Hi, we need a palletizing robot arm with four axes. It's for fillers and packers whose people still stack 22 kg cartons by hand all day. I expect to sell about 800 a year. It sits in the middle of the market: price matters, but a stopped line costs these customers more.

The ratings are 180 kg at the tool flange, gripper included, and 3,150 mm reach, with 130°/s on the three main axes and 300°/s for turning the load. It has to work the full circle around itself, and the load must stay level. Pallets of 1,200 × 800, 144 mm high, stand on the floor with their middle 2.3 m from the robot's turning axis, either way round, and get stacked to 1.8 m above the floor. What stands on the floor must fit 1.5 m square, not counting the plugs. Everything together, carton included, has to stay under 2.5 t, because that's what most customers' cranes lift. The tool flange follows ISO 9409-1-160-11-M12, so that people can mount their own tools.

It ships with a gripper for cartons of oil bottles, 452 × 350 × 260 mm and 22 kg. Cartons must go down no more than 20 mm apart, and none may drop if air or power fails. The arm plugs into our existing control cabinet (400 V for the motors, 24 V for the rest) and takes 6 bar air through a 6 mm hose. When power is cut it must stay where it is, and after a stop someone has to be able to let it down by hand. Maintenance must be able to change any motor without taking the arm apart.

**Design reasoning**

**What the stack asks of the arm**

1. *Load.* 180 kg is 1,766 N. It puts 1,766 × 1.35 = 2,380 N m on the upper arm's drive and 1,766 × 1.28 = 2,260 N m on the lower arm's. With the arm's own weight I estimate 3,650 and 7,600 N m.

2. *Reach.* The arms are 1,280 and 1,350 long. The shoulder sits 300 ahead of the turning axis, and the flange 260 ahead of the wrist. The elbow opens to 160° only, so that crank and parallel rod stay 16° clear of their dead point. Shoulder to wrist is then √(1280² + 1350² + 2·1280·1350·cos 20°) = 2,590, and 300 + 2,590 + 260 = 3,150 mm.

3. *Height.* The farthest carton on the pallet asks a flange radius of about 2,735. There, with the upper arm 20° up, the wrist stands 1,365 over the shoulder and a carton's top reaches 2.19 m. Standing on the floor, the same arm would reach 1.59 m and miss the 1.8 m stack. A 600 mm welded pedestal costs less than longer arms, which would load every drive.

**Keeping weight off the elbow and cartons level**

4. *Upper arm drive.* A reducer and motor at the elbow weigh at least 80 kg and add 80 × 9.81 × 1.28 = 1,000 N m to axis 2, which has 600 to spare. So both drives face each other at the shoulder. The right one turns a 450 mm crank, and a parallel rod takes its motion to the upper arm's tail.

5. *Level flange.* A fifth motor could level it, but would add weight at the wrist and could fail. Two rods and an elbow link do it passively. The front leg is 400 long at 40°, so its lever on the upper rod is 400 × sin 20° = 137 mm at both ends of travel. The payload's 459 N m then asks 3.4 kN of a 40 × 4 tube that buckles near 84 kN.

6. *Balance.* 7,600 N m is beyond any reducer I want at the shoulder. A counterweight giving 4,200 N m at 0.45 m would weigh 950 kg and break the 2.5 t limit. Two nested coil springs in a 210 mm barrel do it instead: 23 N/mm × 577 mm = 13.3 kN at full lean, on a 316 mm lever, is 4,200 N m. By estimate, axis 2 then holds 3,600 N m at most.

**Four drives from two motors**

7. One motor type (26 N m, 4,200 rpm) serves axes 1 to 3, and a small one (6 N m) axis 4. Bought cycloidal reducers carry the links on their own main bearings.

| Axis | Drive rating, continuous | Motor × ratio, before losses | Reducer | Motor speed |
|---|---|---|---|---|
| 1 | 4,000 N m | 26 × 180 = 4,680 | 4,900 | 3,900 rpm |
| 2, 3 | 4,200 | 26 × 190 = 4,940 | 4,400 | 4,120 |
| 4 | 400 | 6 × 80 = 480 | 600 | 4,000 |

   The crank also runs in two ball bearings inside the lower arm's hub, so both shoulder reducers share the tilting moment.

8. *Full circle.* A fixed block would cost axis 1 its own width in travel. The stop is a lever that swings 15° either way, so the axis gets ±180°. At peak torque the pin sees 10,000 / 0.372 = 27 kN, and it stays straight up to about 68 kN.

**Iron where the forces turn corners**

9. Base, frame, arms, crank, parallel rod, link, wrist housing and gearbox covers are ductile iron. Weldments would need many fitted plates round the bearing seats. Walls are 14 mm in the lower arm and 13 in the upper. The lower arm's left wall is 50 mm over the reducer's disc, which keeps the M16 holes blind and oil-tight.

**Holding a carton of oil bottles**

10. Suction on the lid would hang 22 kg on glued flaps and let go without air. Two jaws squeeze with 990 N, and a claw reaches 62 mm under one edge. On the way the claw bears the weight and the jaws keep the carton from tipping, so its weight doesn't hang on friction with oily card. Friction only has to hold it sideways. For the last 50 mm down the claw is open and the jaws hold alone, which asks a friction of 216 / (2 × 990) = 0.11 at rest, and more as the arm brakes.

11. The fixed jaw goes next to the cartons already down. It is a bare 12 mm plate with a 4 mm pad, so the gap is at least 16 mm. The claw and its cylinder are on the other side.

12. The claw's cylinder holds 633 N × 74 mm = 47 N m, against 216 N × 108 mm = 23 N m from a carton on its tips. Bistable valves on check plates trap the air if supply or power fails.

**Cables through turning joints**

13. The harness rises through a tube in axis 1, which is 68 mm wide at its nylon mouths. Half a turn over 450 mm is 400° per metre, so the power runs as single cores in a braid. At the elbow it bends over a smooth acetal drum. A rotary union takes air and four wires past axis 4.

**Making, at 800 a year**

- Large pieces: sand cast with 1.5° draft and 3 mm on machined faces. Heavy spots are fed from risers or chilled.
- Motor housings: sand-cast aluminium, turned inside.
- Shafts, journals, pins and flange: turned, with the seats ground where bearings need it.
- Axis 1 gears: hobbed last in quenched and tempered steel, so no heat treatment distorts them.
- Levelling rods: sawn tube with cast steel eyes, which are bored after welding at the arm's centre distance. Welding then can't tilt the flange.
- Pedestal: sawn square tube and cut plate; the top is faced and drilled after welding.
- Sheet covers and brackets: laser cut. Gripper: aluminium plate, bar and extrusion, with a welded steel claw. Gaskets: die cut.

**Assembly**

1. Fit the axis 1 reducer with its centre wheel to the frame, then base, cable tube, stop pin and motor. The motor is turned as it goes down, so that its helical teeth mesh.
2. Join crank, parallel rod and lower arm, and hoist them into the frame. Push in the shoulder reducers; add covers and motors.
3. Set the upper arm at the elbow. Press in the journals against an anvil in the hub's gap, then draw in the inner seals and pin the parallel rod to the arm's tail.
4. Build the wrist on a bench and pin it to the arm.
5. Fit boards and harnesses; close clips, hatches and the boards' cover.
6. Add link and levelling rods. Hang the balancer, held to length by two jack screws, then saddle and tie rod.
7. Bolt to the pedestal with eight M24, close the base from below, fill with oil and fit the gripper.

For service, each motor comes off with four screws. On axes 2 and 3 the arm is propped and the oil drained first.

**Check against the brief**

- 180 kg: not met yet. Drives and reducers hold it (3,650 N m against 4,200 rated), but the crank's clevis root is estimated at 279 MPa at peak torque, where iron this thick yields at about 300; to be tested. If it breaks, the upper arm falls, so the root must first be thickened until it sees no more than 300 / 1.5 = 200 MPa; that adds weight and takes room beside the lower arm.
- Reach 3,150 mm: met.
- 130 and 300°/s: met, but with little to spare: 4,120 of the motors' 4,200 rpm.
- Full circle: met, ±180°.
- Load level: to be tested.
- Stack of 1.8 m: met, 2.19 m at the farthest corner.
- Floor space: met, 1.14 × 1.33 m.
- Under 2.5 t: about 2,160 kg by estimate; to be weighed.
- Tool flange to ISO 9409-1: met, eleven M12 and a 12 mm dowel hole on a 160 mm circle, with a 100 mm pilot.
- Gap of 20 mm: not shown yet. Jaw and pad take 16; whether the other 4 cover the cartons' tolerance and the arm's placing error has to be tested with full cartons.
- No dropped carton: check valves and claw provide for it; leakage, and the last 50 mm with oily card, to be tested.
- Cabinet and air: air met, 6 bar through a push-in union for 6 mm hose. The connector plate takes 400 V and 24 V, but the buyer must confirm that the cabinet has matching plugs, RS-485, IO-Link and drives for 20 A (50 at peak) and 5 A (13).
- Holding without power: met at rest, 32 N m × 190 = 6,080 N m of brake against 3,650 at most with the balancer. If the mains fail at full speed, the brakes may have to stop the arm too; their heat has to be worked out. Four buttons release the brakes, and need the cabinet's 24 V. With the cabinet dead they release nothing, and nobody can push the arm off someone pinned beside it, so letting it down by hand isn't met until they have a 24 V battery of their own, which the cabinet keeps charged.
- Motor change: met, as above.
- Few stoppages: no life is worked out yet. Reducers, bearings, springs and the crank's fatigue need it before release, for an hourly carton count that the buyer has to give.
- Price: not costed.

Weak spots, all still open:
- Without its balancer, axis 2 at full lean and load asks more than its brake holds. If the balancer breaks, the arm falls, so this axis needs a brake for more than 7,600 / 190 = 40 N m; its margin, and whether the motor must grow for it, have to be worked out.
- The thin signal cables bear 450° per metre and see 400, so their life needs a twisting test.
- The axis 1 teeth are unground and run at 14 m/s, so noise needs a test.
- A full-speed overrun bends the stop pin, which is then renewed; a trial overrun must prove that it stops the arm.

Open points, not yet in the model that follows; all three hold up its release:
- Crank: clevis root.
- Axis 2: holding the arm without the balancer.
- Release buttons: supply when the cabinet is dead.

design.py (build123d, millimetres) builds the pieces and their assembly, and ends with product, the parts list, where each made piece names the folder of its shop programs. Its other words: bodies: what moves as one, the first standing still; joins: how the copies of a body hold; joints: a tree, each at 0 in the pose drawn; stops: copies that meet at the end of a range; loops: pins that close a linkage; couples: gears, screws, belts and cables; followers: pushed along until they touch; springs: their two ends; order: each copy with the way it comes from, and how far; show: about six seconds of the product at work; stands: false if it is held, hung or bolted down; mounted: what a wall, door or bench holds; pushed: stays until it is moved on; yearly: how many are made in a year; spec: the ratings, loads, sizes and flows of such a product; drives: what moves each axis; tools: tool points with their payload; unit: two parts of one bought reducer or screw; harnesses: wires and cables with their ends, holds and runs, cut to length. Part 1 of 6:

FILE: design.py
"""Four-axis palletizing robot, 3.15 m reach, 180 kg, on its pedestal and with a carton gripper."""
import math
from bisect import bisect
from contextlib import contextmanager
from dataclasses import dataclass
from functools import cache
from itertools import accumulate

from build123d import *


# ---------------------------------------------------------------- axes and links
# In every link x points forward, y to the robot's left and z up.
PEDESTAL_HEIGHT = 600
SHOULDER_X, SHOULDER_Z = 300, 814.5
LOWER_ARM, UPPER_ARM = 1280, 1350
FLANGE_X, FLANGE_Z = 260, -250  # from the wrist pivot
CRANK, CRANK_DROOP = 450, 4  # the crank and the upper arm's tail, and their angle under the arm's line
REAR_LEG, REAR_LEG_ANGLE = 430, 158  # lower levelling loop
FRONT_LEG, FRONT_LEG_ANGLE = 400, 40  # upper levelling loop
BALANCER_LUG = 320  # above the shoulder
PARALLEL_ROD_Y, LOWER_ROD_Y, UPPER_ROD_Y, BALANCER_Y = -35, -378, -170, 302
BASE_HEADING = -90
POSE = {1: 65, 2: -4, 3: 18, 4: 47}
RANGE = {1: (-180, 180), 2: (-42, 85), 3: (-20, 120), 4: (-300, 300)}
ELBOW_SWING = 70  # the controller keeps axis 3 within this of axis 2, either way
FULL_SWING_LEAN = RANGE[3][1] - ELBOW_SWING  # the lower arm's lean at which axis 3 has its whole range

# ---------------------------------------------------------------- shop sizes
STOCK = 3  # on the machined faces of castings
DRAFT = 1.5
LEAD_IN = 0.8
DRILL_POINT = 118
PRESS, SLIP = 0.03, 0.04  # on a shaft's diameter
BEARING_FIT, SEAT_FIT, CUP_FIT = 0.01, 0.02, 0.06  # k6 on a shaft (twice this is m6), N7 in a housing, and R7 for the large taper bearings
COARSE = {3: 0.5, 4: 0.7, 5: 0.8, 6: 1, 8: 1.25, 10: 1.5, 12: 1.75, 16: 2, 20: 2.5, 24: 3}
CLEAR = {3: 3.4, 4: 4.5, 5: 5.5, 6: 6.6, 8: 9, 10: 11, 12: 13.5, 16: 17.5, 20: 22, 24: 28}
HEAD = {3: 5.5, 4: 7, 5: 8.5, 6: 10, 8: 13, 10: 16, 12: 18, 16: 24}  # ISO 4762
KEY = {3: 2.5, 4: 3, 5: 4, 6: 5, 8: 6, 10: 8, 12: 10, 16: 14}
SPANNER = {6: 10, 8: 13, 10: 16, 12: 18, 16: 24, 20: 30, 24: 36}
UP, DOWN, LEFT, RIGHT, FRONT, BACK = (0, 0, 1), (0, 0, -1), (0, 1, 0), (0, -1, 0), (1, 0, 0), (-1, 0, 0)
CENTRE = [(0, 0)]
CUT = Mode.SUBTRACT


# ---------------------------------------------------------------- patterns and sketches
def polar(radius, angle, centre=(0, 0)):
    return centre[0] + radius * math.cos(math.radians(angle)), centre[1] + radius * math.sin(math.radians(angle))


def circle_of(count, pitch_circle, start=0, centre=(0, 0)):
    return [polar(pitch_circle / 2, start + 360 * k / count, centre) for k in range(count)]


def corners_of(length, width, centre=(0, 0)):
    return [(centre[0] + a * length / 2, centre[1] + b * width / 2) for a, b in ((1, 1), (-1, 1), (-1, -1), (1, -1))]


def on_x(x, spots=CENTRE):
    return [(x, y, z) for y, z in spots]


def on_y(y, spots=CENTRE):
    return [(x, y, z) for x, z in spots]


def on_z(z, spots=CENTRE):
    return [(x, y, z) for x, y in spots]


def facing(spot, out, along=None):
    """The place on a face: z out of it, x along the piece's x where that lies in the face."""
    return Location(Plane(spot, x_dir=along or (LEFT if abs(out[0]) > 0.9 else FRONT), z_dir=out))


def oblong(u0, u1, v0, v1, radius=0):
    return [(u0, v0, radius), (u1, v0, radius), (u1, v1, radius), (u0, v1, radius)]


def rounded(corners, radius):
    return [(*corner, radius) for corner in corners]


def both_sides(half):
    """Corners on one side of the u axis, and their mirror image."""
    return [*half, *[(c[0], -c[1], *c[2:]) for c in reversed(half)]]


def joined_up(bends):
    """The face inside a chain of corners (one point) and arcs (three points), linked by lines."""
    edges = []
    for bend, following in zip(bends, bends[1:] + bends[:1]):
        if len(bend) == 3:
            edges.append(Edge.make_three_point_arc(*bend))
        if (Vector(bend[-1]) - Vector(following[0])).length > 1e-6:
            edges.append(Edge.make_line(bend[-1], following[0]))
    face = Face(Wire(edges))
    return face if face.normal_at().Z > 0 else -face


def outline(corners):
    """A sketch through corners (u, v) or (u, v, radius)."""
    points, bends = [Vector(c[0], c[1]) for c in corners], []
    for k, (corner, p) in enumerate(zip(corners, points)):
        radius = corner[2] if len(corner) > 2 else 0
        if not radius:
            bends.append([p])
            continue
        a, b = (points[k - 1] - p).normalized(), (points[(k + 1) % len(points)] - p).normalized()
        half = math.acos(a.dot(b)) / 2
        bends.append([p + a * (radius / math.tan(half)), p + (a + b).normalized() * (radius / math.sin(half) - radius), p + b * (radius / math.tan(half))])
    return joined_up(bends)


def belt(circles, inset=0):
    """A sketch that runs anticlockwise round circles (u, v, radius); a negative radius is a hollow."""
    normals = [math.degrees(math.atan2(b[1] - a[1], b[0] - a[0]) - math.acos((a[2] - b[2]) / math.dist(a[:2], b[:2]))) for a, b in zip(circles, circles[1:] + circles[:1])]
    bends = []
    for k, (u, v, radius) in enumerate(circles):
        sweep = (normals[k] - normals[k - 1]) % 360 - (360 if radius < 0 else 0)
        bends.append([polar(radius - inset, normals[k - 1] + sweep * part, (u, v)) for part in (0, 0.5, 1)])
    return joined_up(bends)


def slot(length, width, centre=(0, 0), angle=0):
    return belt([(*polar(way * (length - width) / 2, angle, centre), width / 2) for way in (1, -1)])


def round_face(d, centre=(0, 0)):
    return Face(Wire.make_circle(d / 2, Plane((*centre, 0))))


def hexagon(across_flats):
    return outline(circle_of(6, across_flats / math.cos(math.radians(30))))


# ---------------------------------------------------------------- features, for use inside BuildPart
def along_z(sketch, z0, z1, mode=Mode.ADD):
    extrude(Pos(0, 0, z0) * sketch, z1 - z0, dir=UP, mode=mode)


def along_y(sketch, y0, y1, mode=Mode.ADD):
    """The sketch lies in x and z."""
    extrude(Plane.XZ.offset(-y0) * sketch, y1 - y0, dir=LEFT, mode=mode)


def along_x(sketch, x0, x1, mode=Mode.ADD):
    """The sketch lies in y and z."""
    extrude(Plane.YZ.offset(x0) * sketch, x1 - x0, dir=FRONT, mode=mode)


def spun(profile):
    """The solid about z of a half section, given as (diameter, z) or (diameter, z, radius)."""
    return Solid.revolve(Plane.XZ * outline([(p[0] / 2, *p[1:]) for p in profile]), 360, Axis.Z)


def turn(profile, mode=Mode.ADD):
    revolve(Plane.XZ * outline([(p[0] / 2, *p[1:]) for p in profile]), Axis.Z, mode=mode)


def chamfered(*corners):
    """A half section (diameter, z) in which a third size chamfers that corner."""
    points, profile = [Vector(c[0] / 2, c[1]) for c in corners], []
    for k, (corner, p) in enumerate(zip(corners, points)):
        ends = [p + (q - p).normalized() * corner[2] for q in (points[k - 1], points[(k + 1) % len(points)])] if len(corner) > 2 else [p]
        profile += [(round(2 * e.X, 4), round(e.Y, 4)) for e in ends]
    return profile


def sleeve(bore, outside, z0, z1):
    return [(bore, z0), (outside, z0), (outside, z1), (bore, z1)]


def drafted(sketch, start, end, edge=0, axis="y", draft=DRAFT):
    """A cast prism along y or z that narrows from start to end, where its edge is rounded."""
    plane, sign = (Plane.XZ, -1) if axis == "y" else (Plane.XY, 1)
    with BuildPart(mode=Mode.PRIVATE) as prism:
        extrude(sketch, abs(end - start), taper=draft)
        if edge:
            fillet(prism.faces().sort_by(Axis.Z)[-1].edges(), edge)
    solid = prism.part.solid()
    return plane.offset(sign * start) * (solid if sign * (end - start) > 0 else solid.mirror(Plane.XY))


@dataclass
class Holes:
    """Drilled holes; out points away from the face. kind: plain, tapped or reamed. head: a counterbore's diameter and depth."""
    spots: list
    out: tuple
    d: float
    depth: float
    kind: str = "plain"
    through: bool = False
    head: tuple = None
    fine: float = None

    @property
    def pitch(self):
        return self.fine or COARSE[self.d]

    @property
    def drill(self):
        return round(self.d - (self.pitch if self.kind == "tapped" else 0.3 if self.kind == "reamed" else 0), 2)

    @property
    def drilled_depth(self):
        return self.depth + (2.5 * self.pitch if self.kind == "tapped" and not self.through else 0)

    def cutter(self):
        mouth = [(self.head[0], 0.01), (self.head[0], -self.head[1]), (self.d, -self.head[1])] if self.head else [(self.d, 0.01)]
        pilot = [(self.drill, -self.depth), (self.drill, -self.drilled_depth)] if self.drilled_depth > self.depth else []
        point = 0 if self.through else self.drill / 2 / math.tan(math.radians(DRILL_POINT / 2))
        return spun([(0, 0.01), *mouth, (self.d, -self.depth), *pilot, (0, -self.drilled_depth - point)])

    def seats(self, lift=0):
        """Where the screws' heads bear."""
        return [facing(spot, self.out) * Pos(0, 0, lift - (self.head[1] if self.head else 0)) for spot in self.spots]


@dataclass
class Seat:
    """A bore, or with no depth a round face, machined from the rough diameter outward. It begins at top under the face. island: what stays standing in its middle."""
    spots: list
    out: tuple
    d: float
    depth: float = 0
    rough: float = 0
    top: float = 0
    fit: bool = False
    island: float = 0
    lead: float = LEAD_IN

    def cutter(self):
        rim = [(self.d, -self.top - self.lead), (self.d + 2 * self.lead, -self.top)] if self.fit and not self.island else [(self.d, -self.top)]
        core = [(self.island - 2 * self.lead, -self.top), (self.island, -self.top - self.lead)] if self.fit and self.island else [(self.island, -self.top)]
        return spun([(self.island, -self.depth), (self.d, -self.depth), *rim, *core])


@dataclass
class Recess(Seat):
    """A circlip's groove in a bore."""


@dataclass
class DeepBore(Seat):
    """A cored hole that the boring head alone opens."""


@dataclass
class Flat:
    """A cast pad, milled flat; its length lies at an angle to the face's x."""
    spots: list
    out: tuple
    length: float
    width: float
    angle: float = 0

    def cutter(self):
        return Solid.extrude(Rot(0, 0, self.angle) * outline(corners_of(self.length, self.width)), (0, 0, STOCK + 1))


@dataclass
class Keyseat:
    """A seat for a parallel key, along the shaft's z."""
    spots: list
    out: tuple
    length: float
    width: float
    depth: float

    def cutter(self):
        return Solid.extrude(slot(self.length, self.width, angle=90), (0, 0, -self.depth))


def faced(spots, out, d, rough=0, stock=STOCK):
    return Seat(spots, out, d, 0, rough, -stock - 0.5)


def bored(spots, out, d, depth, rough=None, top=0):
    return Seat(spots, out, d, depth, d - 2 * STOCK if rough is None else rough, top, fit=True)


def tapped(spots, out, size, depth, through=False, fine=None):
    return Holes(spots, out, size, depth, "tapped", through, fine=fine)


def clearance(spots, out, size, depth, sunk=0):
    return Holes(spots, out, CLEAR[size], depth, through=True, head=(math.ceil(HEAD[size] * 1.1), sunk) if sunk else None)


def ring_groove(spots, out, bore, cord):
    """A face groove that stretches an O-ring a little and squeezes it by a fifth."""
    return Seat(spots, out, bore + 0.4 + 2 * (cord + 1), 0.8 * cord, island=bore + 0.4)


def machine(features):
    for feature in features.values():
        cutter = feature.cutter()
        add([facing(spot, feature.out) * cutter for spot in feature.spots], mode=CUT, clean=False)


# ---------------------------------------------------------------- flowing castings
def cross_section(x, y0, y1, z0, z1, fullness, slope):
    """The outline across x, parted at z = 0, from which both halves lean in by slope. fullness: 2 is an ellipse, 6 nearly square."""
    y, half, edges = (y0 + y1) / 2, (y1 - y0) / 2, []
    for high in (z1, z0):
        lean = min(slope * abs(high), 0.6 * half)
        turns = [k * math.pi / 400 for k in range(401)]
        rise = [abs(math.sin(t)) ** (2 / fullness) if 0 < k < 400 else 0 for k, t in enumerate(turns)]
        fine = [Vector(x, y + (half - lean * r) * math.copysign(abs(math.cos(t)) ** (2 / fullness), math.cos(t)), high * r) for t, r in zip(turns, rise)]
        run = [0, *accumulate((b - a).length for a, b in zip(fine, fine[1:]))]
        spots = [(bisect(run, s := run[-1] * k / 12) - 1, s) for k in range(1, 12)]
        points = [fine[0], *(fine[i] + (fine[i + 1] - fine[i]) * ((s - run[i]) / (run[i + 1] - run[i])) for i, s in spots), fine[-1]]
        ways = [Vector(0, -lean, way * high).normalized() * (run[-1] / 12) for way in (1, -1)]
        edges.append(Edge.make_spline(points, ways, parameters=list(range(13)), scale=False))
    return Wire(edges)


def barrel_end(row, depth):
    """Rows that close an end as a barrel about z."""
    x, y0, y1, z0, z1 = row
    y, rows = (y0 + y1) / 2, []
    for f in (0.12, 0.2, 0.3, 0.4, 0.5, 0.6, 0.7, 0.8, 0.87, 0.93, 0.97, 0.99, 1):
        narrow = 1 - (1 - f) ** 4 * 0.4
        rows.append((x + depth * (1 - math.sqrt(1 - f * f)), y + (y0 - y) * f, y + (y1 - y) * f, z0 * narrow, z1 * narrow))
    return rows


def evened(rows, count):
    """Rows at even steps, on curves through the given ones that never overshoot them."""
    steps = [math.hypot(b[0] - a[0], max(abs(v - u) for u, v in zip(a[1:], b[1:]))) ** 0.7 for a, b in zip(rows, rows[1:])]
    rates = [[(v - u) / h for u, v in zip(a, b)] for a, b, h in zip(rows, rows[1:], steps)]
    slopes = [rates[0], *([2 * p * q / (p + q) if p * q > 0 else 0 for p, q in zip(a, b)] for a, b in zip(rates, rates[1:])), rates[-1]]
    out = []
    for i in range(count):
        s, k = i * sum(steps) / (count - 1), 0
        while k < len(steps) - 1 and s > steps[k]:
            s, k = s - steps[k], k + 1
        t, h = s / steps[k], steps[k]
        out.append([(1 + 2 * t) * (1 - t) ** 2 * a + t * (1 - t) ** 2 * h * p + t * t * (3 - 2 * t) * b + t * t * (t - 1) * h * q for a, b, p, q in zip(rows[k], rows[k + 1], slopes[k], slopes[k + 1])])
    return out


def flowing(rows, at, wall=0, ends=None, fullness=6):
    """A loft along the plane's x through rows (x, y0, y1, z0, z1). ends: the radii of barrels that close it. With a wall: the room inside."""
    rows = [(x, y0 + wall, y1 - wall, z0 + wall, z1 - wall) for x, y0, y1, z0, z1 in rows]
    if ends:
        rows = barrel_end(rows[0], ends[0]) + rows[1:-1] + barrel_end(rows[-1], -ends[1])[::-1]
    return Solid.make_loft([at * cross_section(*row, fullness, math.tan(math.radians(DRAFT))) for row in evened(rows, 36 if ends else 18)])


# ---------------------------------------------------------------- motors' sizes
@dataclass(frozen=True)
class Motor:
    """A servo motor along z, from its flange face at z = 0 back to its lid. Its inside is."""
    flange: float  # square
    flange_thickness: float
    bolt: int
    bolt_circle: float
    spigot: float
    flats: float  # of the eight-sided housing
    diagonal: float
    stator: tuple  # outside, air gap, from, to
    rotor_bore: float
    length: float  # of the housing
    cup: tuple  # the brake housing's outside, inside, floor and end
    cup_screw: int
    cup_circle: float
    lid_screw: int
    front_bearing: tuple  # bore, outside, width
    rear_bearing: tuple
    seal: tuple
    brake: tuple  # bore, outside, length, screw, screw circle
    shaft_end: tuple  # diameter, shoulder, tip, screw
    key: tuple  # DIN 6885: width, height, length
    brake_key: tuple
    power_thread: int
    socket_pitch: float
    o_ring: tuple
    amps: float
    brake_watts: float
    plug: int  # M23 or M17


MAIN = Motor(168, 18, 12, 200, 110, 160, 178, (140, 92, 42, 156), 42, 178, (140, 120, 192, 262), 6, 154, 4, (35, 72, 17), (25, 52, 15), (35, 52, 7), (20, 94, 40, 5, 80), (28, -10, -62, 8), (8, 7, 40), (6, 6, 20), 20, 38, (120, 3), 20, 22, 23)
SMALL = Motor(116, 12, 8, 138, 80, 106, 121, (90, 54, 36, 86), 26, 106, (96, 80, 122, 200), 4, 105, 3, (20, 47, 14), (15, 35, 11), (20, 35, 7), (14, 60, 30, 4, 49), (16, -10, -40, 5), (5, 5, 20), (5, 5, 20), 16, 28, (88, 3), 5, 12, 17)
SPIGOT_LENGTH = 6


def motor_seat(motor, z, centre, passage, angle=0):
    """The machining that takes a motor on a face that looks up."""
    return {"motor spigot": bored(on_z(z, [centre]), UP, motor.spigot, SPIGOT_LENGTH + 1, passage),
            "motor ring groove": ring_groove(on_z(z, [centre]), UP, *motor.o_ring),
            "motor screws": tapped(on_z(z, circle_of(4, motor.bolt_circle, 45 + angle, centre)), UP, motor.bolt, motor.bolt + 8)}


# ---------------------------------------------------------------- what the castings share
PLUG, PLUG_PITCH = 16, 1.5  # DIN 906 oil plugs
HATCH, HATCH_WINDOW, HATCH_SCREW_PITCH, HATCH_THICKNESS = (156, 84), (104, 58), 130, 8  # cable hatches in the arms' left sides
PIVOT_STANDOFF, PIVOT_PILOT, PIVOT_PILOT_LENGTH, PIVOT_THREAD, PIVOT_BOSS = 27, 32, 14, 24, 50  # a levelling pivot: face to the rod's middle, its shank, its boss's length
CLEVIS_GAP, CLEVIS_WIDTH, CLEVIS_RADIUS, CLEVIS_BORE, CLEVIS_SCREW_CIRCLE = 58, 136, 62, 60, 82  # the parallel rod's two clevises
OUTPUT_Y, OUTPUT_DISC, OUTPUT_PILOT = 205, 310, 140  # the shoulder reducers' output faces
OUTPUT_SCREWS = [polar(118, group + step) for group in (90, 210, 330) for step in (-30, -10, 10, 30)]
OUTPUT_DOWEL_ANGLE = 30
OUTPUT_DOWEL, OUTPUT_RINGS = [polar(118, OUTPUT_DOWEL_ANGLE)], ((200, 3), (262, 3))  # oil comes down the screw holes, and stays between the two O-rings
REAR_PIVOT, FRONT_PIVOT = polar(REAR_LEG, REAR_LEG_ANGLE), polar(FRONT_LEG, FRONT_LEG_ANGLE)
SHOULDER = (SHOULDER_X, SHOULDER_Z)
SERVICE_PAD, SERVICE_RIM, SERVICE_SCREWS = (286, 180), 16, (264, 158)  # under the two sheet covers
SIDES = ((1, LEFT, "left"), (-1, RIGHT, "right"))
DAMPER, DAMPER_HEIGHT, DAMPER_STUD, OVERRUN = 80, 30, (12, 20), 0.5  # polyurethane buffers, met so many degrees past each end of a range
GAUGE_PIN = 12  # a pin through two reamed holes masters an axis
MASTERING = {1: 105, 2: 0, 3: 0, 4: 0}  # the angles at which those holes line up
TURN_GAUGE, LOWER_GAUGE, CRANK_GAUGE = 308, polar(244, -124), 262  # the holes' places, from their axes


def pivot_seat(name, y, spot, out, boss=92):
    at = on_y(y, [spot])
    return {f"{name} face": faced(at, out, boss + 4), f"{name} thread": tapped(at, out, PIVOT_THREAD, PIVOT_BOSS + 1, through=True),
            f"{name} pilot": bored(at, out, PIVOT_PILOT, PIVOT_PILOT_LENGTH + 1, rough=0)}


def clevis_seats(spot):
    near, far = PARALLEL_ROD_Y - CLEVIS_WIDTH / 2, PARALLEL_ROD_Y + CLEVIS_WIDTH / 2
    cheek = (CLEVIS_WIDTH - CLEVIS_GAP) / 2 + 6
    return {"pin face": faced(on_y(near, [spot]), RIGHT, 110, CLEVIS_BORE - 8), "pin bore": bored(on_y(near, [spot]), RIGHT, CLEVIS_BORE, cheek),
            "pin screws": tapped(on_y(near, circle_of(3, CLEVIS_SCREW_CIRCLE, 0, spot)), RIGHT, 8, 18),
            "sleeve face": faced(on_y(far, [spot]), LEFT, 110, CLEVIS_BORE - 8, 2 * STOCK), "sleeve bore": bored(on_y(far, [spot]), LEFT, CLEVIS_BORE, cheek)}


def clevis_bosses(spot):
    return [drafted(round_face(106, spot), PARALLEL_ROD_Y + way * 36, PARALLEL_ROD_Y + way * (CLEVIS_WIDTH / 2 + STOCK)) for way in (1, -1)]


def output_seat(side, out):
    y = side * OUTPUT_Y
    turned_over = lambda spots: [(x, -side * z) for x, z in spots]
    return {"reducer face": faced(on_y(y), out, OUTPUT_DISC + 6, 30), "reducer pilot": bored(on_y(y), out, OUTPUT_PILOT, 6, 30),
            **{f"ring groove {ring[0]}": ring_groove(on_y(y), out, *ring) for ring in OUTPUT_RINGS},
            "reducer screws": tapped(on_y(y, turned_over(OUTPUT_SCREWS)), out, 16, 29), "reducer dowel": Holes(on_y(y, turned_over(OUTPUT_DOWEL)), out, 12, 16, "reamed")}


def hatch_seats(hatches):
    seats = {}
    for k, (x, y, z, angle) in enumerate(hatches, 1):
        seats[f"hatch {k} face"] = Flat([(x, y, z)], LEFT, HATCH[0] + 8, HATCH[1] + 8, -angle)
        seats[f"hatch {k} screws"] = tapped(on_y(y, circle_of(2, HATCH_SCREW_PITCH, angle, (x, z))), LEFT, 6, 10)
    return seats


def damper_threads(spots, out):
    return tapped(spots, out, DAMPER_STUD[0], DAMPER_STUD[1] + 3)


def gauge_hole(spots, out, depth, through=False, d=GAUGE_PIN):
    return Holes(spots, out, d, depth, "reamed", through)


def tooling(spots, out, depth):
    """Holes by which a casting is screwed to the machine's plate."""
    return Holes(spots, out, 9, depth, through=True)


def board_holes(size, centre=(0, 0)):
    return corners_of(size[0] - 10, size[1] - 10, centre)


def prism_y(sketch, y0, y1):
    return Solid.extrude(Plane.XZ.offset(-y0) * sketch, (0, y1 - y0, 0))


def prism_z(sketch, z0, z1):
    return Solid.extrude(Pos(0, 0, z0) * sketch, (0, 0, z1 - z0))


# ---------------------------------------------------------------- base
BASE_WIDTH, BASE_CORNER, BASE_RIM, BASE_WALL = 820, 335, 76, 28
NECK, NECK_FOOT, NECK_TOP, NECK_PLATE = 394, 120, 180, 40
BOX_FRONT, BOX_BACK, BOX_TOP, BOX_WALL = -402, -722, 250, 16  # the connector box
BOX_PLAN = both_sides([(BOX_FRONT, 385, 40), (-500, 385, 120), (BOX_BACK + 8, 250, 50)])
BOX_ROOM = both_sides([(BOX_FRONT - BOX_WALL, 385 - BOX_WALL, 24), (-496, 385 - BOX_WALL, 104), (BOX_BACK + 8 + BOX_WALL, 241, 34)])
PANEL, PANEL_WINDOW, PANEL_Z = (380, 190), (320, 130), 125
PANEL_SCREWS = [(y, PANEL_Z + z) for y in (-175, 0, 175) for z in (-80, 80)]
BASE_BOLT_CIRCLE, BASE_BOLT_SEAT, GAUGE_PAD_TOP = 800, 72, 104
BASE_BOLTS = [polar(BASE_BOLT_CIRCLE / 2, corner + step) for corner in (45, 135, 225, 315) for step in (-7.5, 7.5)]
BASE_DOWELS = circle_of(2, BASE_BOLT_CIRCLE, 45)
TURN_PILOT, TURN_SCREWS, TURN_DOWEL = 200, circle_of(12, 280, 15), [(140, 0)]
TUBE, TUBE_SCREWS = 90, circle_of(4, 112, 45)
STOP_PIN, STOP_PIN_X, STOP_PIVOT_X, STOP_SWING, STOP_LEVER_THICKNESS = 60, 372, -600, 15, 50
STOP_PAD, STOP_PAD_X, STOP_PAD_Z, STOP_PIVOT, STOP_PIVOT_HEIGHT = (156, 110), -577, BOX_TOP + 20, 70, STOP_LEVER_THICKNESS + 5.5
STOP_BELLY, STOP_HORN, STOP_HORN_REACH, STOP_HORN_TOP, STOP_ROOF = 100, (90, 70), 145, BOX_TOP + 86, 36
STOP_PIVOT_TOP = (STOP_PIVOT_X, 0, STOP_PAD_Z + STOP_PIVOT_HEIGHT)
DRAIN_WAY, DRAIN, DRAIN_RING, DRAIN_Z = (0, 120), 10, (16, 3), NECK_TOP - 22  # the oil of axis 1 runs off through the reducer's carrier and the neck
BOX_FLOOR, FLOOR_PAD_Z, FLOOR_CENTRE = (20, 34), 14, (-594, 0)  # its cover shuts the live terminals in, and comes off downward behind the pedestal's edge
BASE_CLIP, EARTH_STUD = (-548, 24, 80), (-580, -90, 80)  # on posts under the box's roof, over that cover
BASE_FEATURES = {
    "foot": Flat([((BASE_WIDTH / 2 + BOX_BACK) / 2, 0, 0)], DOWN, BASE_WIDTH / 2 - BOX_BACK + 12, BASE_WIDTH + 8),
    "guide dowels": Holes(on_z(0, BASE_DOWELS), DOWN, 20, 24, "reamed"),
    "floor pad": Flat(on_z(FLOOR_PAD_Z, [FLOOR_CENTRE]), DOWN, SERVICE_PAD[1] + 10, SERVICE_PAD[0] + 4),
    "floor screws": tapped(on_z(FLOOR_PAD_Z, corners_of(*SERVICE_SCREWS[::-1], FLOOR_CENTRE)), DOWN, 6, 14),
    "screw seat": faced(on_z(NECK_TOP - NECK_PLATE), DOWN, 310, TUBE - 8),
    "tube mouth": Seat(on_z(NECK_TOP - NECK_PLATE), DOWN, TUBE + 0.1, 3, TUBE - 2 * STOCK, fit=True, lead=2),  # leads the tube's O-ring in
    "tube screws": tapped(on_z(NECK_TOP - NECK_PLATE, TUBE_SCREWS), DOWN, 6, 14),
    "post faces": faced([BASE_CLIP, EARTH_STUD], DOWN, 44),
    "post screws": tapped([BASE_CLIP, EARTH_STUD], DOWN, 6, 14),
    "neck face": faced(on_z(NECK_TOP), UP, NECK + 4, TUBE - 8),
    "reducer pilot": bored(on_z(NECK_TOP), UP, TURN_PILOT, 6, TUBE - 8),
    "tube bore": bored(on_z(NECK_TOP), UP, TUBE + 0.1, NECK_PLATE + 1, top=6),
    "reducer screws": clearance(on_z(NECK_TOP, TURN_SCREWS), UP, 16, NECK_PLATE),
    "reducer dowel": Holes(on_z(NECK_TOP, TURN_DOWEL), UP, 12, 16, "reamed"),
    "drain ring groove": ring_groove(on_z(NECK_TOP, [DRAIN_WAY]), UP, *DRAIN_RING),
    "drain plug": tapped([(0, NECK / 2 + 1, DRAIN_Z)], LEFT, PLUG, 14, fine=PLUG_PITCH),
    "drain gallery": Holes([(0, NECK / 2 + 1, DRAIN_Z)], LEFT, DRAIN, NECK / 2 - DRAIN_WAY[1] + 8),
    "drain": Holes(on_z(NECK_TOP, [DRAIN_WAY]), UP, DRAIN - 2, NECK_TOP - DRAIN_Z),
    "gauge hole": gauge_hole([(TURN_GAUGE, 0, GAUGE_PAD_TOP)], UP, 16),
    "bolt seats": faced(on_z(BASE_BOLT_SEAT, BASE_BOLTS), UP, 52, stock=BASE_RIM - BASE_BOLT_SEAT),
    "bolt holes": clearance(on_z(BASE_BOLT_SEAT, BASE_BOLTS), UP, 24, BASE_BOLT_SEAT),
    "stop pivot end": faced([STOP_PIVOT_TOP], UP, STOP_PIVOT + 16),
    "stop pivot and pad": Seat([STOP_PIVOT_TOP], UP, 2 * STOP_PAD[0] - STOP_PAD[1] + 4, STOP_PIVOT_HEIGHT, fit=True, island=STOP_PIVOT - 2 * SLIP),
    "stop pivot thread": tapped([STOP_PIVOT_TOP], UP, 24, 38),
    "tooling holes": tooling(on_z(BASE_RIM + 4, both_sides([(-320, 315), (110, 335), (330, 110)])), UP, BASE_WALL + 6),
    "panel screws": tapped(on_x(BOX_BACK, PANEL_SCREWS), BACK, 6, 14)}


@cache
def base_skin():
    with BuildPart() as skin:
        add(drafted(outline(both_sides([(BASE_WIDTH / 2, BASE_WIDTH / 2, BASE_CORNER), (-160, BASE_WIDTH / 2, 600), (BOX_FRONT - 80, 372, 30)])), -STOCK, BASE_RIM, 14, "z"))
        turn([(0, 20), (690, 20), (690, BASE_RIM - 2), (NECK + 4, NECK_FOOT, 20), (NECK, NECK_TOP + STOCK, 8), (0, NECK_TOP + STOCK)])
        add(drafted(outline(BOX_PLAN), -STOCK, BOX_TOP, 20, "z"))
        add(drafted(outline(oblong(BOX_FRONT - 40, -100, -85, 85, 26)), 20, 140, 20, "z"))  # cable tunnel
        add(drafted(slot(*STOP_PAD, (STOP_PAD_X, 0)), BOX_TOP - 10, STOP_PAD_Z + STOCK, axis="z"))
        add(drafted(round_face(STOP_PIVOT + 3 * STOCK, STOP_PIVOT_TOP[:2]), STOP_PAD_Z, STOP_PIVOT_TOP[2] + STOCK, axis="z"))
        for way in (1, -1):
            horn = outline(rounded(corners_of(*STOP_HORN, (STOP_HORN_REACH, way * ((STOP_BELLY + STOP_HORN[1]) / 2 + DAMPER_HEIGHT - 0.5))), 8))
            add(drafted(Pos(STOP_PIVOT_X, 0) * Rot(0, 0, way * STOP_SWING) * horn, BOX_TOP - 1, STOP_HORN_TOP, axis="z"))
        add(drafted(outline(oblong(290, 372, -42, 42, 10)), 40, GAUGE_PAD_TOP, 5, "z"))  # calibration pad
        along_x(outline(rounded(corners_of(PANEL[0] + 4, PANEL[1] + 4, (0, PANEL_Z)), 14)), BOX_BACK, BOX_BACK + 30)
    return skin.part


@cache
def base_room():
    """Open to the pedestal, but for the connector box."""
    inner = BASE_WIDTH / 2 - BASE_WALL
    with BuildPart() as room:
        add(drafted(outline(both_sides([(inner, inner, BASE_CORNER - BASE_WALL), (-160, inner, 600), (BOX_FRONT + 8, 354, 30)])), -10, BASE_RIM - BASE_WALL, 10, "z"))
        turn([(0, -10), (670, -10), (670, BASE_RIM - BASE_WALL - 2), (NECK - 56, NECK_FOOT - 24, 20), (NECK - 60, NECK_TOP - NECK_PLATE - STOCK, 8),
              (TUBE - 2 * STOCK, NECK_TOP - NECK_PLATE - STOCK), (TUBE - 2 * STOCK, NECK_TOP + 10), (0, NECK_TOP + 10)])
        add(drafted(outline(BOX_ROOM), -10, BOX_TOP - BOX_WALL, 10, "z"))
        add(drafted(outline(oblong(BOX_FRONT - 60, -100, -65, 65, 16)), -10, 120, 10, "z"))
        along_x(outline(rounded(corners_of(*PANEL_WINDOW, (0, PANEL_Z)), 14)), BOX_BACK - 10, BOX_BACK + 50)
        bolt_pad = outline(both_sides([(430, 88, 10), (374, 88, 24), (374, 13, 12), (270, 13, 12)]))
        add([prism_z(Rot(0, 0, corner) * bolt_pad, -20, NECK_FOOT) for corner in (45, 135, 225, 315)], mode=CUT)
        along_z(outline(oblong(-650, BOX_FRONT, -230, 230, 16)), BOX_TOP - STOP_ROOF, BOX_TOP, CUT)  # the roof is thick under the stop
        pad, window = (outline(rounded(corners_of(SERVICE_PAD[1] - rims, SERVICE_PAD[0] - rims, FLOOR_CENTRE), 14)) for rims in (0, 2 * SERVICE_RIM))
        along_z(outline(oblong(BOX_BACK, BOX_FRONT + 4, -BASE_WIDTH / 2, BASE_WIDTH / 2)) - window, *BOX_FLOOR, CUT)
        along_z(pad - window, FLOOR_PAD_Z - STOCK, BOX_FLOOR[0], CUT)
        add([drafted(round_face(40, post[:2]), BOX_TOP, post[2] - STOCK, axis="z", draft=3) for post in (BASE_CLIP, EARTH_STUD)], mode=CUT)
    return room.part


def make_base():
    with BuildPart() as base:
        add(base_skin())
        add(base_room(), mode=CUT)
        machine(BASE_FEATURES)
    return base.part


# ---------------------------------------------------------------- frame
FRAME_FOOT, DRUM, DRUM_TOP, DECK_BOTTOM, DECK_TOP, GAUGE_LUG_END = 340, 490, 430, 392, 420, 272
WALL_INSIDE, WALL_OUTSIDE, WALL_PLATE, WALL_RIM = 220, 327, 20, 18
HOUSING_RADIUS, COVER_Y, COVER = 264, 330, 456
CASE_SEAT_Y, CASE_RECESS, CASE_PILOT, BOSS_INSIDE = 278, 384, 322, 246
CASE_SCREW_CIRCLE, COVER_SCREW_CIRCLE, COVER_RING = 352, 428, (394, 3)
FRAME_LUG, BALANCER_PIVOT = polar(REAR_LEG, REAR_LEG_ANGLE, SHOULDER), (SHOULDER_X, SHOULDER_Z + BALANCER_LUG)
RIGHT_WALL = [(440, 436, 40), (*SHOULDER, HOUSING_RADIUS), (*FRAME_LUG, 58), (-260, 520, -310), (84, 426, 30)]
WALL_BLEND = 80  # the radius with which the right wall's rear edge runs into the deck
LEFT_WALL = [(416, 436, 40), (*SHOULDER, HOUSING_RADIUS), (56, 402, 30), (300, 402, 30)]
CROSS_WALL = (392, 414, 575)  # from x, to x, top
TURN_CASE_PILOT, TURN_CASE_SCREWS, TURN_CASE_RING = 400, circle_of(16, 444, 11.25), (410, 3)
MODULE, PINION_TEETH, WHEEL_TEETH, GEAR_CENTRES = 2.5, 27, 108, 175  # the helical first stage of axis 1
TURN_MOTOR_ANGLE = 132
TURN_MOTOR = polar(GEAR_CENTRES, TURN_MOTOR_ANGLE)
WHEEL_BEARING, WHEEL_BEARING_Z, TUBE_SEAL, GEAR_ROOF = (110, 140, 16), 395, (TUBE, 110, 12), 398  # 61822
POCKET_CENTRE, POCKET_Y = (187, 480), 395  # for the boards, in the left wall
BOARD_SEAT_Y = 331
MEASURING_BOARD, MEASURING_CENTRE = (80, 124), (104, 480)
BRAKE_BOARD, BRAKE_CENTRE = (64, 124), (278, 480)
BOARD_SCREWS = board_holes(MEASURING_BOARD, MEASURING_CENTRE) + board_holes(BRAKE_BOARD, BRAKE_CENTRE)
BATTERY_CENTRE, BATTERY_SCREW_PITCH = (195, 424), 76
CABLE_HOLES = {"right": (305, 530, 62), "left": (361, 520, 48), "pocket": (195, 496, 64)}  # x, z, diameter
DECK_CLIP, DECK_EARTH, TRUNK_PILLAR, TRUNK_CLAMP_PITCH = (262, 52), (170, -80), (118, 20, 488), 33
TRUNK_SCREWS = circle_of(2, TRUNK_CLAMP_PITCH, 90, TRUNK_PILLAR[:2])
SHELF_REACH, SHELF_TOP, SHELF_THICKNESS, SHELF_RIB, SHELVES = 180, 624, 32, 26, [(-235, -42), (82, 235)]  # carry the buffers, so far ahead of the shoulder
SHELF_DAMPERS = [(SHOULDER_X + SHELF_REACH, y, SHELF_TOP) for y in (-85, 125, -178)]  # two for axis 2 forward, one for axis 3 down
CRANK_DAMPER, HEEL_DAMPER = (-112, -84, 536), (CROSS_WALL[0], 170, 582)  # for axis 3 up and axis 2 back
STOP_PIN_SEAT, STOP_PIN_DEPTH, STOP_BOSS, STOP_BOSS_TOP = 425, 90, 124, 534
STOP_FUNNEL = (116, 86)  # under the seat, it leaves the pin room to bend
FEED_PAD, FEED_PAD_CENTRE = (84, 86), (-63, -243)  # under the deck it joins the drum to the calibration lug, whose riser feeds both
TURN_PLUG = polar(162, -110)  # oil is filled in here, where a dipstick passes the centre wheel
FRAME_FEATURES = {
    "foot": faced(on_z(FRAME_FOOT), DOWN, DRUM + 4, TURN_CASE_PILOT - 10),
    "reducer pilot": bored(on_z(FRAME_FOOT), DOWN, TURN_CASE_PILOT, 9, 372),
    "reducer ring groove": ring_groove(on_z(FRAME_FOOT), DOWN, *TURN_CASE_RING),
    "wheel bearing": bored(on_z(GEAR_ROOF), DOWN, WHEEL_BEARING[1], WHEEL_BEARING_Z + WHEEL_BEARING[2] - GEAR_ROOF, 96),
    "wheel bearing relief": Seat(on_z(WHEEL_BEARING_Z + WHEEL_BEARING[2]), DOWN, 131, 2, 96),
    "reducer screws": tapped(on_z(FRAME_FOOT, TURN_CASE_SCREWS), DOWN, 12, 26),
    "motor pad": faced(on_z(DRUM_TOP, [TURN_MOTOR]), UP, 226, 80),
    "centre pad": faced(on_z(DRUM_TOP), UP, 150, 90),
    "small pads": faced(on_z(DRUM_TOP, [DECK_CLIP, DECK_EARTH, TURN_PLUG]), UP, 44),
    "tube seal": bored(on_z(DRUM_TOP), UP, TUBE_SEAL[1], TUBE_SEAL[2], 96),
    **motor_seat(MAIN, DRUM_TOP, TURN_MOTOR, 84, TURN_MOTOR_ANGLE),
    "clip post and earth": tapped(on_z(DRUM_TOP, [DECK_CLIP, DECK_EARTH]), UP, 6, 14),
    "clamp screws": tapped(on_z(TRUNK_PILLAR[2], TRUNK_SCREWS), UP, 6, 16),
    "oil plug": tapped(on_z(DRUM_TOP, [TURN_PLUG]), UP, PLUG, DRUM_TOP - GEAR_ROOF, True, PLUG_PITCH),
    "dampers": damper_threads([*SHELF_DAMPERS, CRANK_DAMPER], UP),
    "heel damper": damper_threads([HEEL_DAMPER], BACK),
    "stop pin face": faced([(STOP_PIN_X, 0, STOP_PIN_SEAT)], DOWN, STOP_FUNNEL[1] - 6, STOP_PIN - 10),
    "stop pin seat": DeepBore([(STOP_PIN_X, 0, STOP_PIN_SEAT)], DOWN, STOP_PIN, STOP_PIN_DEPTH, STOP_PIN - 2 * STOCK, fit=True, lead=2),
    "stop pin screw": clearance([(STOP_PIN_X, 0, STOP_BOSS_TOP)], UP, 10, STOP_BOSS_TOP - STOP_PIN_SEAT - STOP_PIN_DEPTH),
    "axis 1 gauge hole": gauge_hole(on_z(DECK_TOP, [polar(TURN_GAUGE, -MASTERING[1])]), UP, DECK_TOP - GAUGE_LUG_END, True),
    "axis 2 gauge hole": gauge_hole([(SHOULDER_X + LOWER_GAUGE[0], WALL_OUTSIDE, SHOULDER_Z + LOWER_GAUGE[1])], LEFT, WALL_PLATE + 1, True),
    "axis 3 gauge hole": gauge_hole(on_y(-WALL_OUTSIDE, [polar(CRANK_GAUGE, 180 + CRANK_DROOP, SHOULDER)]), RIGHT, WALL_PLATE + 1, True),
    **{f"{name} {what}": feature for side, out, name in SIDES for what, feature in {
        "cover face": faced(on_y(side * COVER_Y, [SHOULDER]), out, COVER + 8, CASE_RECESS - 10),
        "cover pilot": bored(on_y(side * COVER_Y, [SHOULDER]), out, CASE_RECESS, COVER_Y - CASE_SEAT_Y - STOCK),
        "reducer seat": Seat(on_y(side * CASE_SEAT_Y, [SHOULDER]), out, CASE_RECESS - 1, 0, CASE_PILOT - 10, -STOCK),
        "reducer pilot": bored(on_y(side * CASE_SEAT_Y, [SHOULDER]), out, CASE_PILOT, 17),
        "cover ring groove": ring_groove(on_y(side * COVER_Y, [SHOULDER]), out, *COVER_RING),
        "reducer screws": tapped(on_y(side * CASE_SEAT_Y, circle_of(16, CASE_SCREW_CIRCLE, 0, SHOULDER)), out, 12, 18),
        "cover screws": tapped(on_y(side * COVER_Y, circle_of(12, COVER_SCREW_CIRCLE, 15, SHOULDER)), out, 8, 18),
        "fork lift threads": tapped(on_y(side * (WALL_OUTSIDE - 2), [(-160, 384), (-2, 384)]), out, 20, 26)}.items()},
    **pivot_seat("rod pivot", LOWER_ROD_Y + PIVOT_STANDOFF, FRAME_LUG, RIGHT),
    **pivot_seat("balancer pivot", BALANCER_Y - PIVOT_STANDOFF, BALANCER_PIVOT, LEFT, 60),
    "pocket rim": Flat(on_y(POCKET_Y, [POCKET_CENTRE]), LEFT, SERVICE_PAD[0] + 4, SERVICE_PAD[1] + 4),
    "pocket screws": tapped(on_y(POCKET_Y, corners_of(*SERVICE_SCREWS, POCKET_CENTRE)), LEFT, 6, 14),
    "board seats": faced(on_y(BOARD_SEAT_Y, BOARD_SCREWS + circle_of(2, BATTERY_SCREW_PITCH, 0, BATTERY_CENTRE)), LEFT, 16, stock=2),
    "side tooling holes": tooling(on_y(-WALL_OUTSIDE, [(348, 560), (376, 566), (490, 645)]), RIGHT, 2 * WALL_OUTSIDE),
    "lug tooling holes": tooling(on_y(-WALL_OUTSIDE, [(0, 840), (-10, 930), (70, 990)]), RIGHT, WALL_PLATE + 2),
    "deck tooling holes": tooling(on_z(DECK_TOP, both_sides([(330, 180), (290, 180), (250, 180), (-300, 120), (-300, 80), (-300, 40)])), UP, DECK_TOP - DECK_BOTTOM),
    "board posts": tapped(on_y(BOARD_SEAT_Y, BOARD_SCREWS + circle_of(2, BATTERY_SCREW_PITCH, 0, BATTERY_CENTRE)), LEFT, 4, 10)}


def frame_wall(side, shape):
    """A dish that is open to the inside, with the reducer's housing in it."""
    with BuildPart() as wall:
        add(drafted(belt(shape), side * WALL_INSIDE, side * WALL_OUTSIDE, 16))
        add(drafted(belt(shape, WALL_RIM), side * (WALL_INSIDE - 1), side * (WALL_OUTSIDE - WALL_PLATE), 6), mode=CUT)
        add(drafted(round_face(COVER + 6, SHOULDER), side * BOSS_INSIDE, side * (COVER_Y + STOCK)))
    return wall.part


def buffer_shelves():
    """Two shelves on the cross wall, with a rib under each buffer."""
    (back, front, top), tip, underside = CROSS_WALL, SHOULDER_X + SHELF_REACH + DAMPER / 2, SHELF_TOP - SHELF_THICKNESS
    shelf = outline([(back, top - 40), (front + 14, top - 40, 6), (front + 14, underside, 12), (tip, underside, 4), (tip, SHELF_TOP), (back, SHELF_TOP)])
    rib = outline([(back + 4, DECK_TOP - 8), (front + 10, DECK_TOP - 8), (tip - 8, underside + 4), (back + 4, underside + 4)])
    return [*(prism_y(shelf, *span) for span in SHELVES), *(prism_y(rib, y - SHELF_RIB / 2, y + SHELF_RIB / 2) for _, y, _ in SHELF_DAMPERS)]

@cache
def frame_casting():
    deck_plan = both_sides([(458, WALL_OUTSIDE - 16, 20), (70, WALL_OUTSIDE - 16), (60, WALL_OUTSIDE - 2), (-205, WALL_OUTSIDE - 2, 30), (-385, 110, 90)])
    under_deck = both_sides([(520, 400), (62, 400), (62, 280, 14), (-205, 280, 20), (-363, 100, 70)])
    with BuildPart() as deck:
        along_z(outline(deck_plan), FRAME_FOOT + 10, DECK_TOP)
        fillet(deck.edges().group_by(Axis.Z)[-1].filter_by_position(Axis.X, -400, 0), 10)
        along_z(outline(under_deck), FRAME_FOOT, DECK_BOTTOM, CUT)
    with BuildPart() as frame:
        add([frame_wall(1, LEFT_WALL), frame_wall(-1, RIGHT_WALL), deck.part])
        turn([(0, FRAME_FOOT - STOCK), (DRUM, FRAME_FOOT - STOCK), (DRUM + 4, DECK_BOTTOM - 16, 20), (DRUM + 44, DECK_BOTTOM + 4), (0, DECK_BOTTOM + 4)])
        along_y(outline(oblong(CROSS_WALL[0], CROSS_WALL[1], DECK_BOTTOM + 4, CROSS_WALL[2], 10)), -WALL_OUTSIDE + 12, WALL_OUTSIDE - 12)
        along_y(outline(oblong(430, 454, DECK_BOTTOM + 6, 446, 10)), -WALL_INSIDE - 10, WALL_INSIDE + 10)  # front lip
        add(drafted(outline(oblong(-118, -8, -322, -262, 14)), DECK_BOTTOM + 4, GAUGE_LUG_END, 10, "z", 4))  # calibration lug
        add(drafted(outline(rounded(corners_of(*FEED_PAD, FEED_PAD_CENTRE), 10)), DECK_BOTTOM + 4, FRAME_FOOT + 12, axis="z"))
        add(Pos(STOP_PIN_X, 0) * spun([(0, DECK_TOP - 8), (STOP_BOSS, DECK_TOP - 8), (STOP_BOSS, STOP_BOSS_TOP, 12), (0, STOP_BOSS_TOP)]))
        add([drafted(round_face(d, spot), DECK_TOP - 8, DRUM_TOP + STOCK, axis="z") for d, spot in ((220, TURN_MOTOR), (144, (0, 0)), (36, TURN_PLUG), (26, DECK_CLIP), (26, DECK_EARTH))])
        add(drafted(round_face(DAMPER + 8, CRANK_DAMPER[:2]), DECK_TOP - 8, CRANK_DAMPER[2], axis="z"))
        add(drafted(outline(rounded(corners_of(34, 56, TRUNK_PILLAR[:2]), 6)), DECK_TOP - 8, TRUNK_PILLAR[2], axis="z"))
        add(buffer_shelves())
        blend = outline([(66, DECK_BOTTOM + 4), (66, 540), (54, 540), (46, DECK_TOP + 3, WALL_BLEND), (-40, DECK_TOP - 8), (-40, DECK_BOTTOM + 4)])
        add(drafted(blend, -WALL_INSIDE - 2, 4 - WALL_OUTSIDE, 3))
        rod_face, balancer_face = LOWER_ROD_Y + PIVOT_STANDOFF, BALANCER_Y - PIVOT_STANDOFF
        add(drafted(round_face(92, FRAME_LUG), rod_face + PIVOT_BOSS, rod_face - STOCK, 6))
        lug = belt([(*polar(241, 52, SHOULDER), 20), (*BALANCER_PIVOT, 46), (*polar(241, 128, SHOULDER), 20), (*SHOULDER, -214)])
        add(drafted(lug, balancer_face - 3, balancer_face - PIVOT_BOSS, 8))
        split(bisect_by=Plane.XY.offset(BALANCER_PIVOT[1] + 36), keep=Keep.BOTTOM)  # a face to stand on, upside down
        add(drafted(round_face(60, BALANCER_PIVOT), balancer_face - 10, balancer_face + STOCK))
        add(drafted(outline(rounded(corners_of(*SERVICE_PAD, POCKET_CENTRE), 16)), WALL_OUTSIDE - 8, POCKET_Y + STOCK))
        inside = corners_of(*(size - 2 * SERVICE_RIM for size in SERVICE_PAD), POCKET_CENTRE)
        add(drafted(outline(rounded(inside, 14)), POCKET_Y + STOCK, WALL_OUTSIDE - 1, draft=1), mode=CUT)
        add([drafted(round_face(14, (x, z)), WALL_OUTSIDE - 4, BOARD_SEAT_Y + 2, draft=5) for x, _, z in FRAME_FEATURES["board seats"].spots])
        add(drafted(slot(40, 9, (BATTERY_CENTRE[0], BATTERY_CENTRE[1] + 21)), WALL_OUTSIDE - 4, WALL_OUTSIDE + 6, draft=3))  # keeps the battery under its strap
        add(frame_hollows(), mode=CUT)
    return frame.part


def frame_hollows():
    """The gear room of axis 1, the rough bores for the reducers and the stop pin, and the cable holes."""
    gear_room = spun([(0, 300), (TURN_CASE_PILOT - 6, 300), (TURN_CASE_PILOT - 6, FRAME_FOOT + 6), (376, FRAME_FOOT + 6), (372, GEAR_ROOF, 16), (100, GEAR_ROOF), (100, 450), (0, 450)])
    housing = spun([(0, WALL_INSIDE), (CASE_PILOT + 6, WALL_INSIDE), (CASE_PILOT + 6, CASE_SEAT_Y - 16), (CASE_PILOT - 6, CASE_SEAT_Y - 16), (CASE_PILOT - 6, CASE_SEAT_Y + STOCK),
                    (CASE_RECESS - 6, CASE_SEAT_Y + STOCK), (CASE_RECESS - 6, COVER_Y + STOCK + 1), (0, COVER_Y + STOCK + 1)])
    mouth, rough, roof = STOP_PIN_SEAT - STOCK, STOP_PIN - 2 * STOCK, STOP_PIN_SEAT + STOP_PIN_DEPTH + STOCK
    pin_room = Pos(STOP_PIN_X, 0) * spun([(0, DECK_BOTTOM - 1), (STOP_FUNNEL[0], DECK_BOTTOM - 1), (STOP_FUNNEL[1], mouth, 4), (rough, mouth), (rough, roof, 2), (0, roof)])
    return [gear_room, pin_room, prism_z(round_face(88, TURN_MOTOR), FRAME_FOOT + 12, 450), *(facing((SHOULDER_X, 0, SHOULDER_Z), out) * housing for out in (LEFT, RIGHT)),
            *(drafted(round_face(d, (x, z)), side * (WALL_OUTSIDE + 2), side * (WALL_OUTSIDE - WALL_PLATE - 2), draft=4) for side, (x, z, d) in zip((-1, 1, 1), CABLE_HOLES.values()))]


def make_frame():
    with BuildPart() as frame:
        add(frame_casting())
        machine(FRAME_FEATURES)
    return frame.part


# ---------------------------------------------------------------- lower arm
LOWER_PLANE = Plane((0, 0, 0), x_dir=UP, z_dir=LEFT)
LOWER_ROWS = [  # height, back, front, right, left
    (-112, -94, 132, -134, 184), (130, -52, 174, -130, 186), (400, -20, 176, -126, 180), (700, -30, 152, -138, 172), (1000, -50, 122, -158, 172), (1376, -96, 96, -176, 176)]
LOWER_WALL = 14
FOOT_WALL = 50  # the left wall over the reducer's disc, whose screw holes it keeps blind and oil-tight; inside, it tapers off toward the first hatch
FOOT_GAP, FOOT_GAP_TOP = (-84, 142), 128
FORK_INSIDE, FORK_OUTSIDE, JOURNAL = 117, 180, 100
FORK_ROOT = [(-200, 1000), (0, 1092, 60), (260, 880), (260, 1450), (-200, 1450)]
CRANK_BEARING, CRANK_BEARING_Y, CRANK_BOSS = (80, 125, 22), -140, 172  # two 6016, in a boss that runs on inside the arm
LOWER_HATCHES = [(76, 183, 450, 90), (52, 176, 800, 90)]
HEEL_FACE = HEEL_DAMPER[0] - DAMPER_HEIGHT - SHOULDER_X
LOWER_HEEL, LOWER_HEEL_TURN = [(-80, -100), (12, -264, 16), (HEEL_FACE, -264, 10), (HEEL_FACE, -100)], RANGE[2][0] - OVERRUN  # as it stands on its buffer
ELBOW_DAMPERS = {"front": ((150, 0, 930), on_y(0, [polar(1, 23)])[0]), "rear": ((-33, 0, 935), BACK)}  # met by the upper arm at both ends of the elbow's swing
LOWER_FEATURES = {
    **output_seat(1, LEFT),
    "crank face": faced(on_y(CRANK_BEARING_Y), RIGHT, 176, 104),
    "crank bearings": bored(on_y(CRANK_BEARING_Y), RIGHT, CRANK_BEARING[1], 2 * CRANK_BEARING[2] + 1, 110),  # the outer rings float
    **{f"{name} {what}": feature for side, out, name in SIDES for what, feature in {
        "cheek": faced([(0, side * FORK_OUTSIDE, LOWER_ARM)], out, 160, JOURNAL - 10),
        "journal bore": bored([(0, side * FORK_OUTSIDE, LOWER_ARM)], out, JOURNAL, FORK_OUTSIDE - FORK_INSIDE + 1)}.items()},
    **hatch_seats(LOWER_HATCHES),
    **{f"{name} damper": damper_threads([spot], out) for name, (spot, out) in ELBOW_DAMPERS.items()},
    "gauge hole": gauge_hole(on_y(OUTPUT_Y - 5, [LOWER_GAUGE]), LEFT, 24),
    "tooling holes": tooling(on_y(OUTPUT_Y, [(120, 160), (10, 190), (0, 1170)]), LEFT, 2 * OUTPUT_Y)}


def hatch_pads(hatches):
    return [drafted(slot(HATCH[0] + 4, HATCH[1] + 4, (x, z), angle), y - 24, y + STOCK) for x, y, z, angle in hatches]


def hatch_windows(hatches, wider=3):
    return [drafted(slot(HATCH_WINDOW[0] + wider, HATCH_WINDOW[1] + wider, (x, z), angle), y - 50, y + 40) for x, y, z, angle in hatches]


def damper_bosses():
    front, rear = (facing(*seat) for seat in ELBOW_DAMPERS.values())
    return [front * spun([(0, -44), (DAMPER + 20, -44, 8), (DAMPER + 8, 0, 3), (0, 0)]), rear * spun([(0, -38), (50, -38, 8), (DAMPER + 50, 3), (0, 3)])]


@cache
def lower_arm_skin():
    with BuildPart() as skin:
        add(flowing(LOWER_ROWS, LOWER_PLANE, ends=(112, 96), fullness=7))
        add(drafted(round_face(OUTPUT_DISC + 2), OUTPUT_Y - 42, OUTPUT_Y + STOCK))
        add(drafted(round_face(CRANK_BOSS), -70, CRANK_BEARING_Y - STOCK))
        add([drafted(round_face(156, (0, LOWER_ARM)), side * 100, side * (FORK_OUTSIDE + STOCK)) for side in (1, -1)])
        add(hatch_pads(LOWER_HATCHES))
        add(drafted(Rot(0, 0, LOWER_HEEL_TURN) * outline(LOWER_HEEL), FOOT_GAP[1] + 2, OUTPUT_Y - 5))
        add(damper_bosses())
        add(facing(*ELBOW_DAMPERS["rear"]) * spun([(0, 0), (DAMPER + 8, 0), (DAMPER + 24, 30), (0, 30)]), mode=CUT)
    return skin.part


def lower_arm_hollow(wall):
    foot = [(*row, left + LOWER_WALL - FOOT_WALL) for *row, left in ((60, -76, 154, -132, 185), LOWER_ROWS[1])]
    return flowing([*foot, *LOWER_ROWS[2:-1], (1130, -74, 110, -168, 174)], LOWER_PLANE, wall, fullness=7)


@cache
def lower_arm_room():
    """The hollow, open at the foot, in the fork and at the hatches."""
    with BuildPart() as fork:
        along_y(outline(FORK_ROOT), -FORK_INSIDE, FORK_INSIDE)
        fillet(fork.edges().filter_by(Plane.XZ).filter_by_position(Axis.Z, 0, 1100), 24)
    with BuildPart() as room:
        add(lower_arm_hollow(LOWER_WALL))
        add(drafted(round_face(CRANK_BOSS), CRANK_BEARING_Y, FOOT_GAP[0]), mode=CUT)
        add(damper_bosses(), mode=CUT)
        along_y(Pos(0, -20) * outline(FORK_ROOT), -200, 200, CUT)  # the fork's floor
        along_z(outline(oblong(-30, 70, -58, 92, 24)), 1005, 1150)  # cable way
        along_x(outline(oblong(*FOOT_GAP, -200, FOOT_GAP_TOP, 24)), -200, 240)
        add(fork.part)
        add([prism_y(round_face(112), CRANK_BEARING_Y - STOCK - 1, 0), prism_y(round_face(100), 0, OUTPUT_Y + STOCK + 1)])
        along_y(round_face(JOURNAL - 2 * STOCK, (0, LOWER_ARM)), -FORK_OUTSIDE - STOCK - 1, FORK_OUTSIDE + STOCK + 1)
        add(hatch_windows(LOWER_HATCHES))
    return room.part


def make_lower_arm():
    with BuildPart() as arm:
        add(lower_arm_skin())
        add(lower_arm_room(), mode=CUT)
        machine(LOWER_FEATURES)
    return arm.part


# ---------------------------------------------------------------- crank and parallel rod
CRANK_PIN = (-CRANK, 0)
CRANK_DISC_Y, CRANK_WEB = -163, (-202, -148)
CLEVIS_ROOT = 10  # the radius between the clevis's cheeks and its floor
CRANK_HEEL_FACE = SHELF_TOP + DAMPER_HEIGHT - SHOULDER_Z
CRANK_HEEL, CRANK_HEEL_TURN = [(40, -100), (100, CRANK_HEEL_FACE, 10), (214, CRANK_HEEL_FACE, 8), (214, -120, 16), (130, 20)], RANGE[3][1] + OVERRUN - CRANK_DROOP  # as it stands on its buffer
CRANK_FEATURES = {
    **output_seat(-1, RIGHT),
    "journal end": faced(on_y(CRANK_BEARING_Y + 2 * CRANK_BEARING[2] - 1), LEFT, 104, 36),
    "journal": Seat(on_y(CRANK_BEARING_Y + 2 * CRANK_BEARING[2] - 1), LEFT, CRANK_BEARING[0] + 42, 2 * CRANK_BEARING[2] - 1, fit=True, island=CRANK_BEARING[0] + BEARING_FIT),
    **clevis_seats(CRANK_PIN),
    "gauge hole": gauge_hole([(-CRANK_GAUGE, 9 - OUTPUT_Y, 0)], RIGHT, 24),
    "tooling holes": tooling([*on_y(-OUTPUT_Y, [(-165, -100), (-165, 85), (-190, 0)]), (-320, -138, -80)], RIGHT, 110)}


@cache
def crank_casting():
    near, far = PARALLEL_ROD_Y - CLEVIS_WIDTH / 2 + 3, PARALLEL_ROD_Y + CLEVIS_WIDTH / 2 - 3
    outside, inside = CRANK_WEB
    plan = [(0, outside), (-215, outside, 120), (-370, near, 60), (-530, near), (-530, far), (-372, far, 50), (-262, -112, 60), (-170, inside, 80), (0, inside)]
    rod_way = [(-600, -130), (-440, -130), (-372, -22, 30), (-200, 30), (-200, 200), (-600, 200)]
    arm_way = [(-420, 72), (-300, 46, 80), (-150, 10), (-150, 200), (-420, 200)]
    with BuildPart() as gap:
        along_y(outline(rod_way), PARALLEL_ROD_Y - CLEVIS_GAP / 2, PARALLEL_ROD_Y + CLEVIS_GAP / 2)
        fillet(gap.edges().filter_by(Plane.XZ), CLEVIS_ROOT)
    with BuildPart() as crank:
        add(drafted(belt([(0, 0, 140), (*CRANK_PIN, CLEVIS_RADIUS + 2), (-340, -40, 72)]), -210, 50, draft=1.1))
        along_z(outline(plan), -200, 200, Mode.INTERSECT)
        add(prism_y(outline(arm_way), -210, 60) - prism_y(outline(oblong(-266, 0, -200, 210)), -220, -142), mode=CUT)
        add(clevis_bosses(CRANK_PIN))
        add(gap.part, mode=CUT)
        add(drafted(round_face(OUTPUT_DISC + 2), -OUTPUT_Y - STOCK, CRANK_DISC_Y, 8))
        add(drafted(Rot(0, 0, CRANK_HEEL_TURN) * outline(CRANK_HEEL), -OUTPUT_Y - STOCK, -150, 4))
        add(drafted(round_face(36, (-CRANK_GAUGE, 0)), -145, 9 - OUTPUT_Y))
        add(drafted(round_face(98), CRANK_DISC_Y - 5, CRANK_BEARING_Y + 2 * CRANK_BEARING[2] - 1 + STOCK, draft=4))
        add([prism_y(round_face(40), -220, 0), prism_y(round_face(CLEVIS_BORE - 2 * STOCK, CRANK_PIN), -120, 50)], mode=CUT)
    return crank.part


def make_crank():
    with BuildPart() as crank:
        add(crank_casting())
        machine(CRANK_FEATURES)
    return crank.part
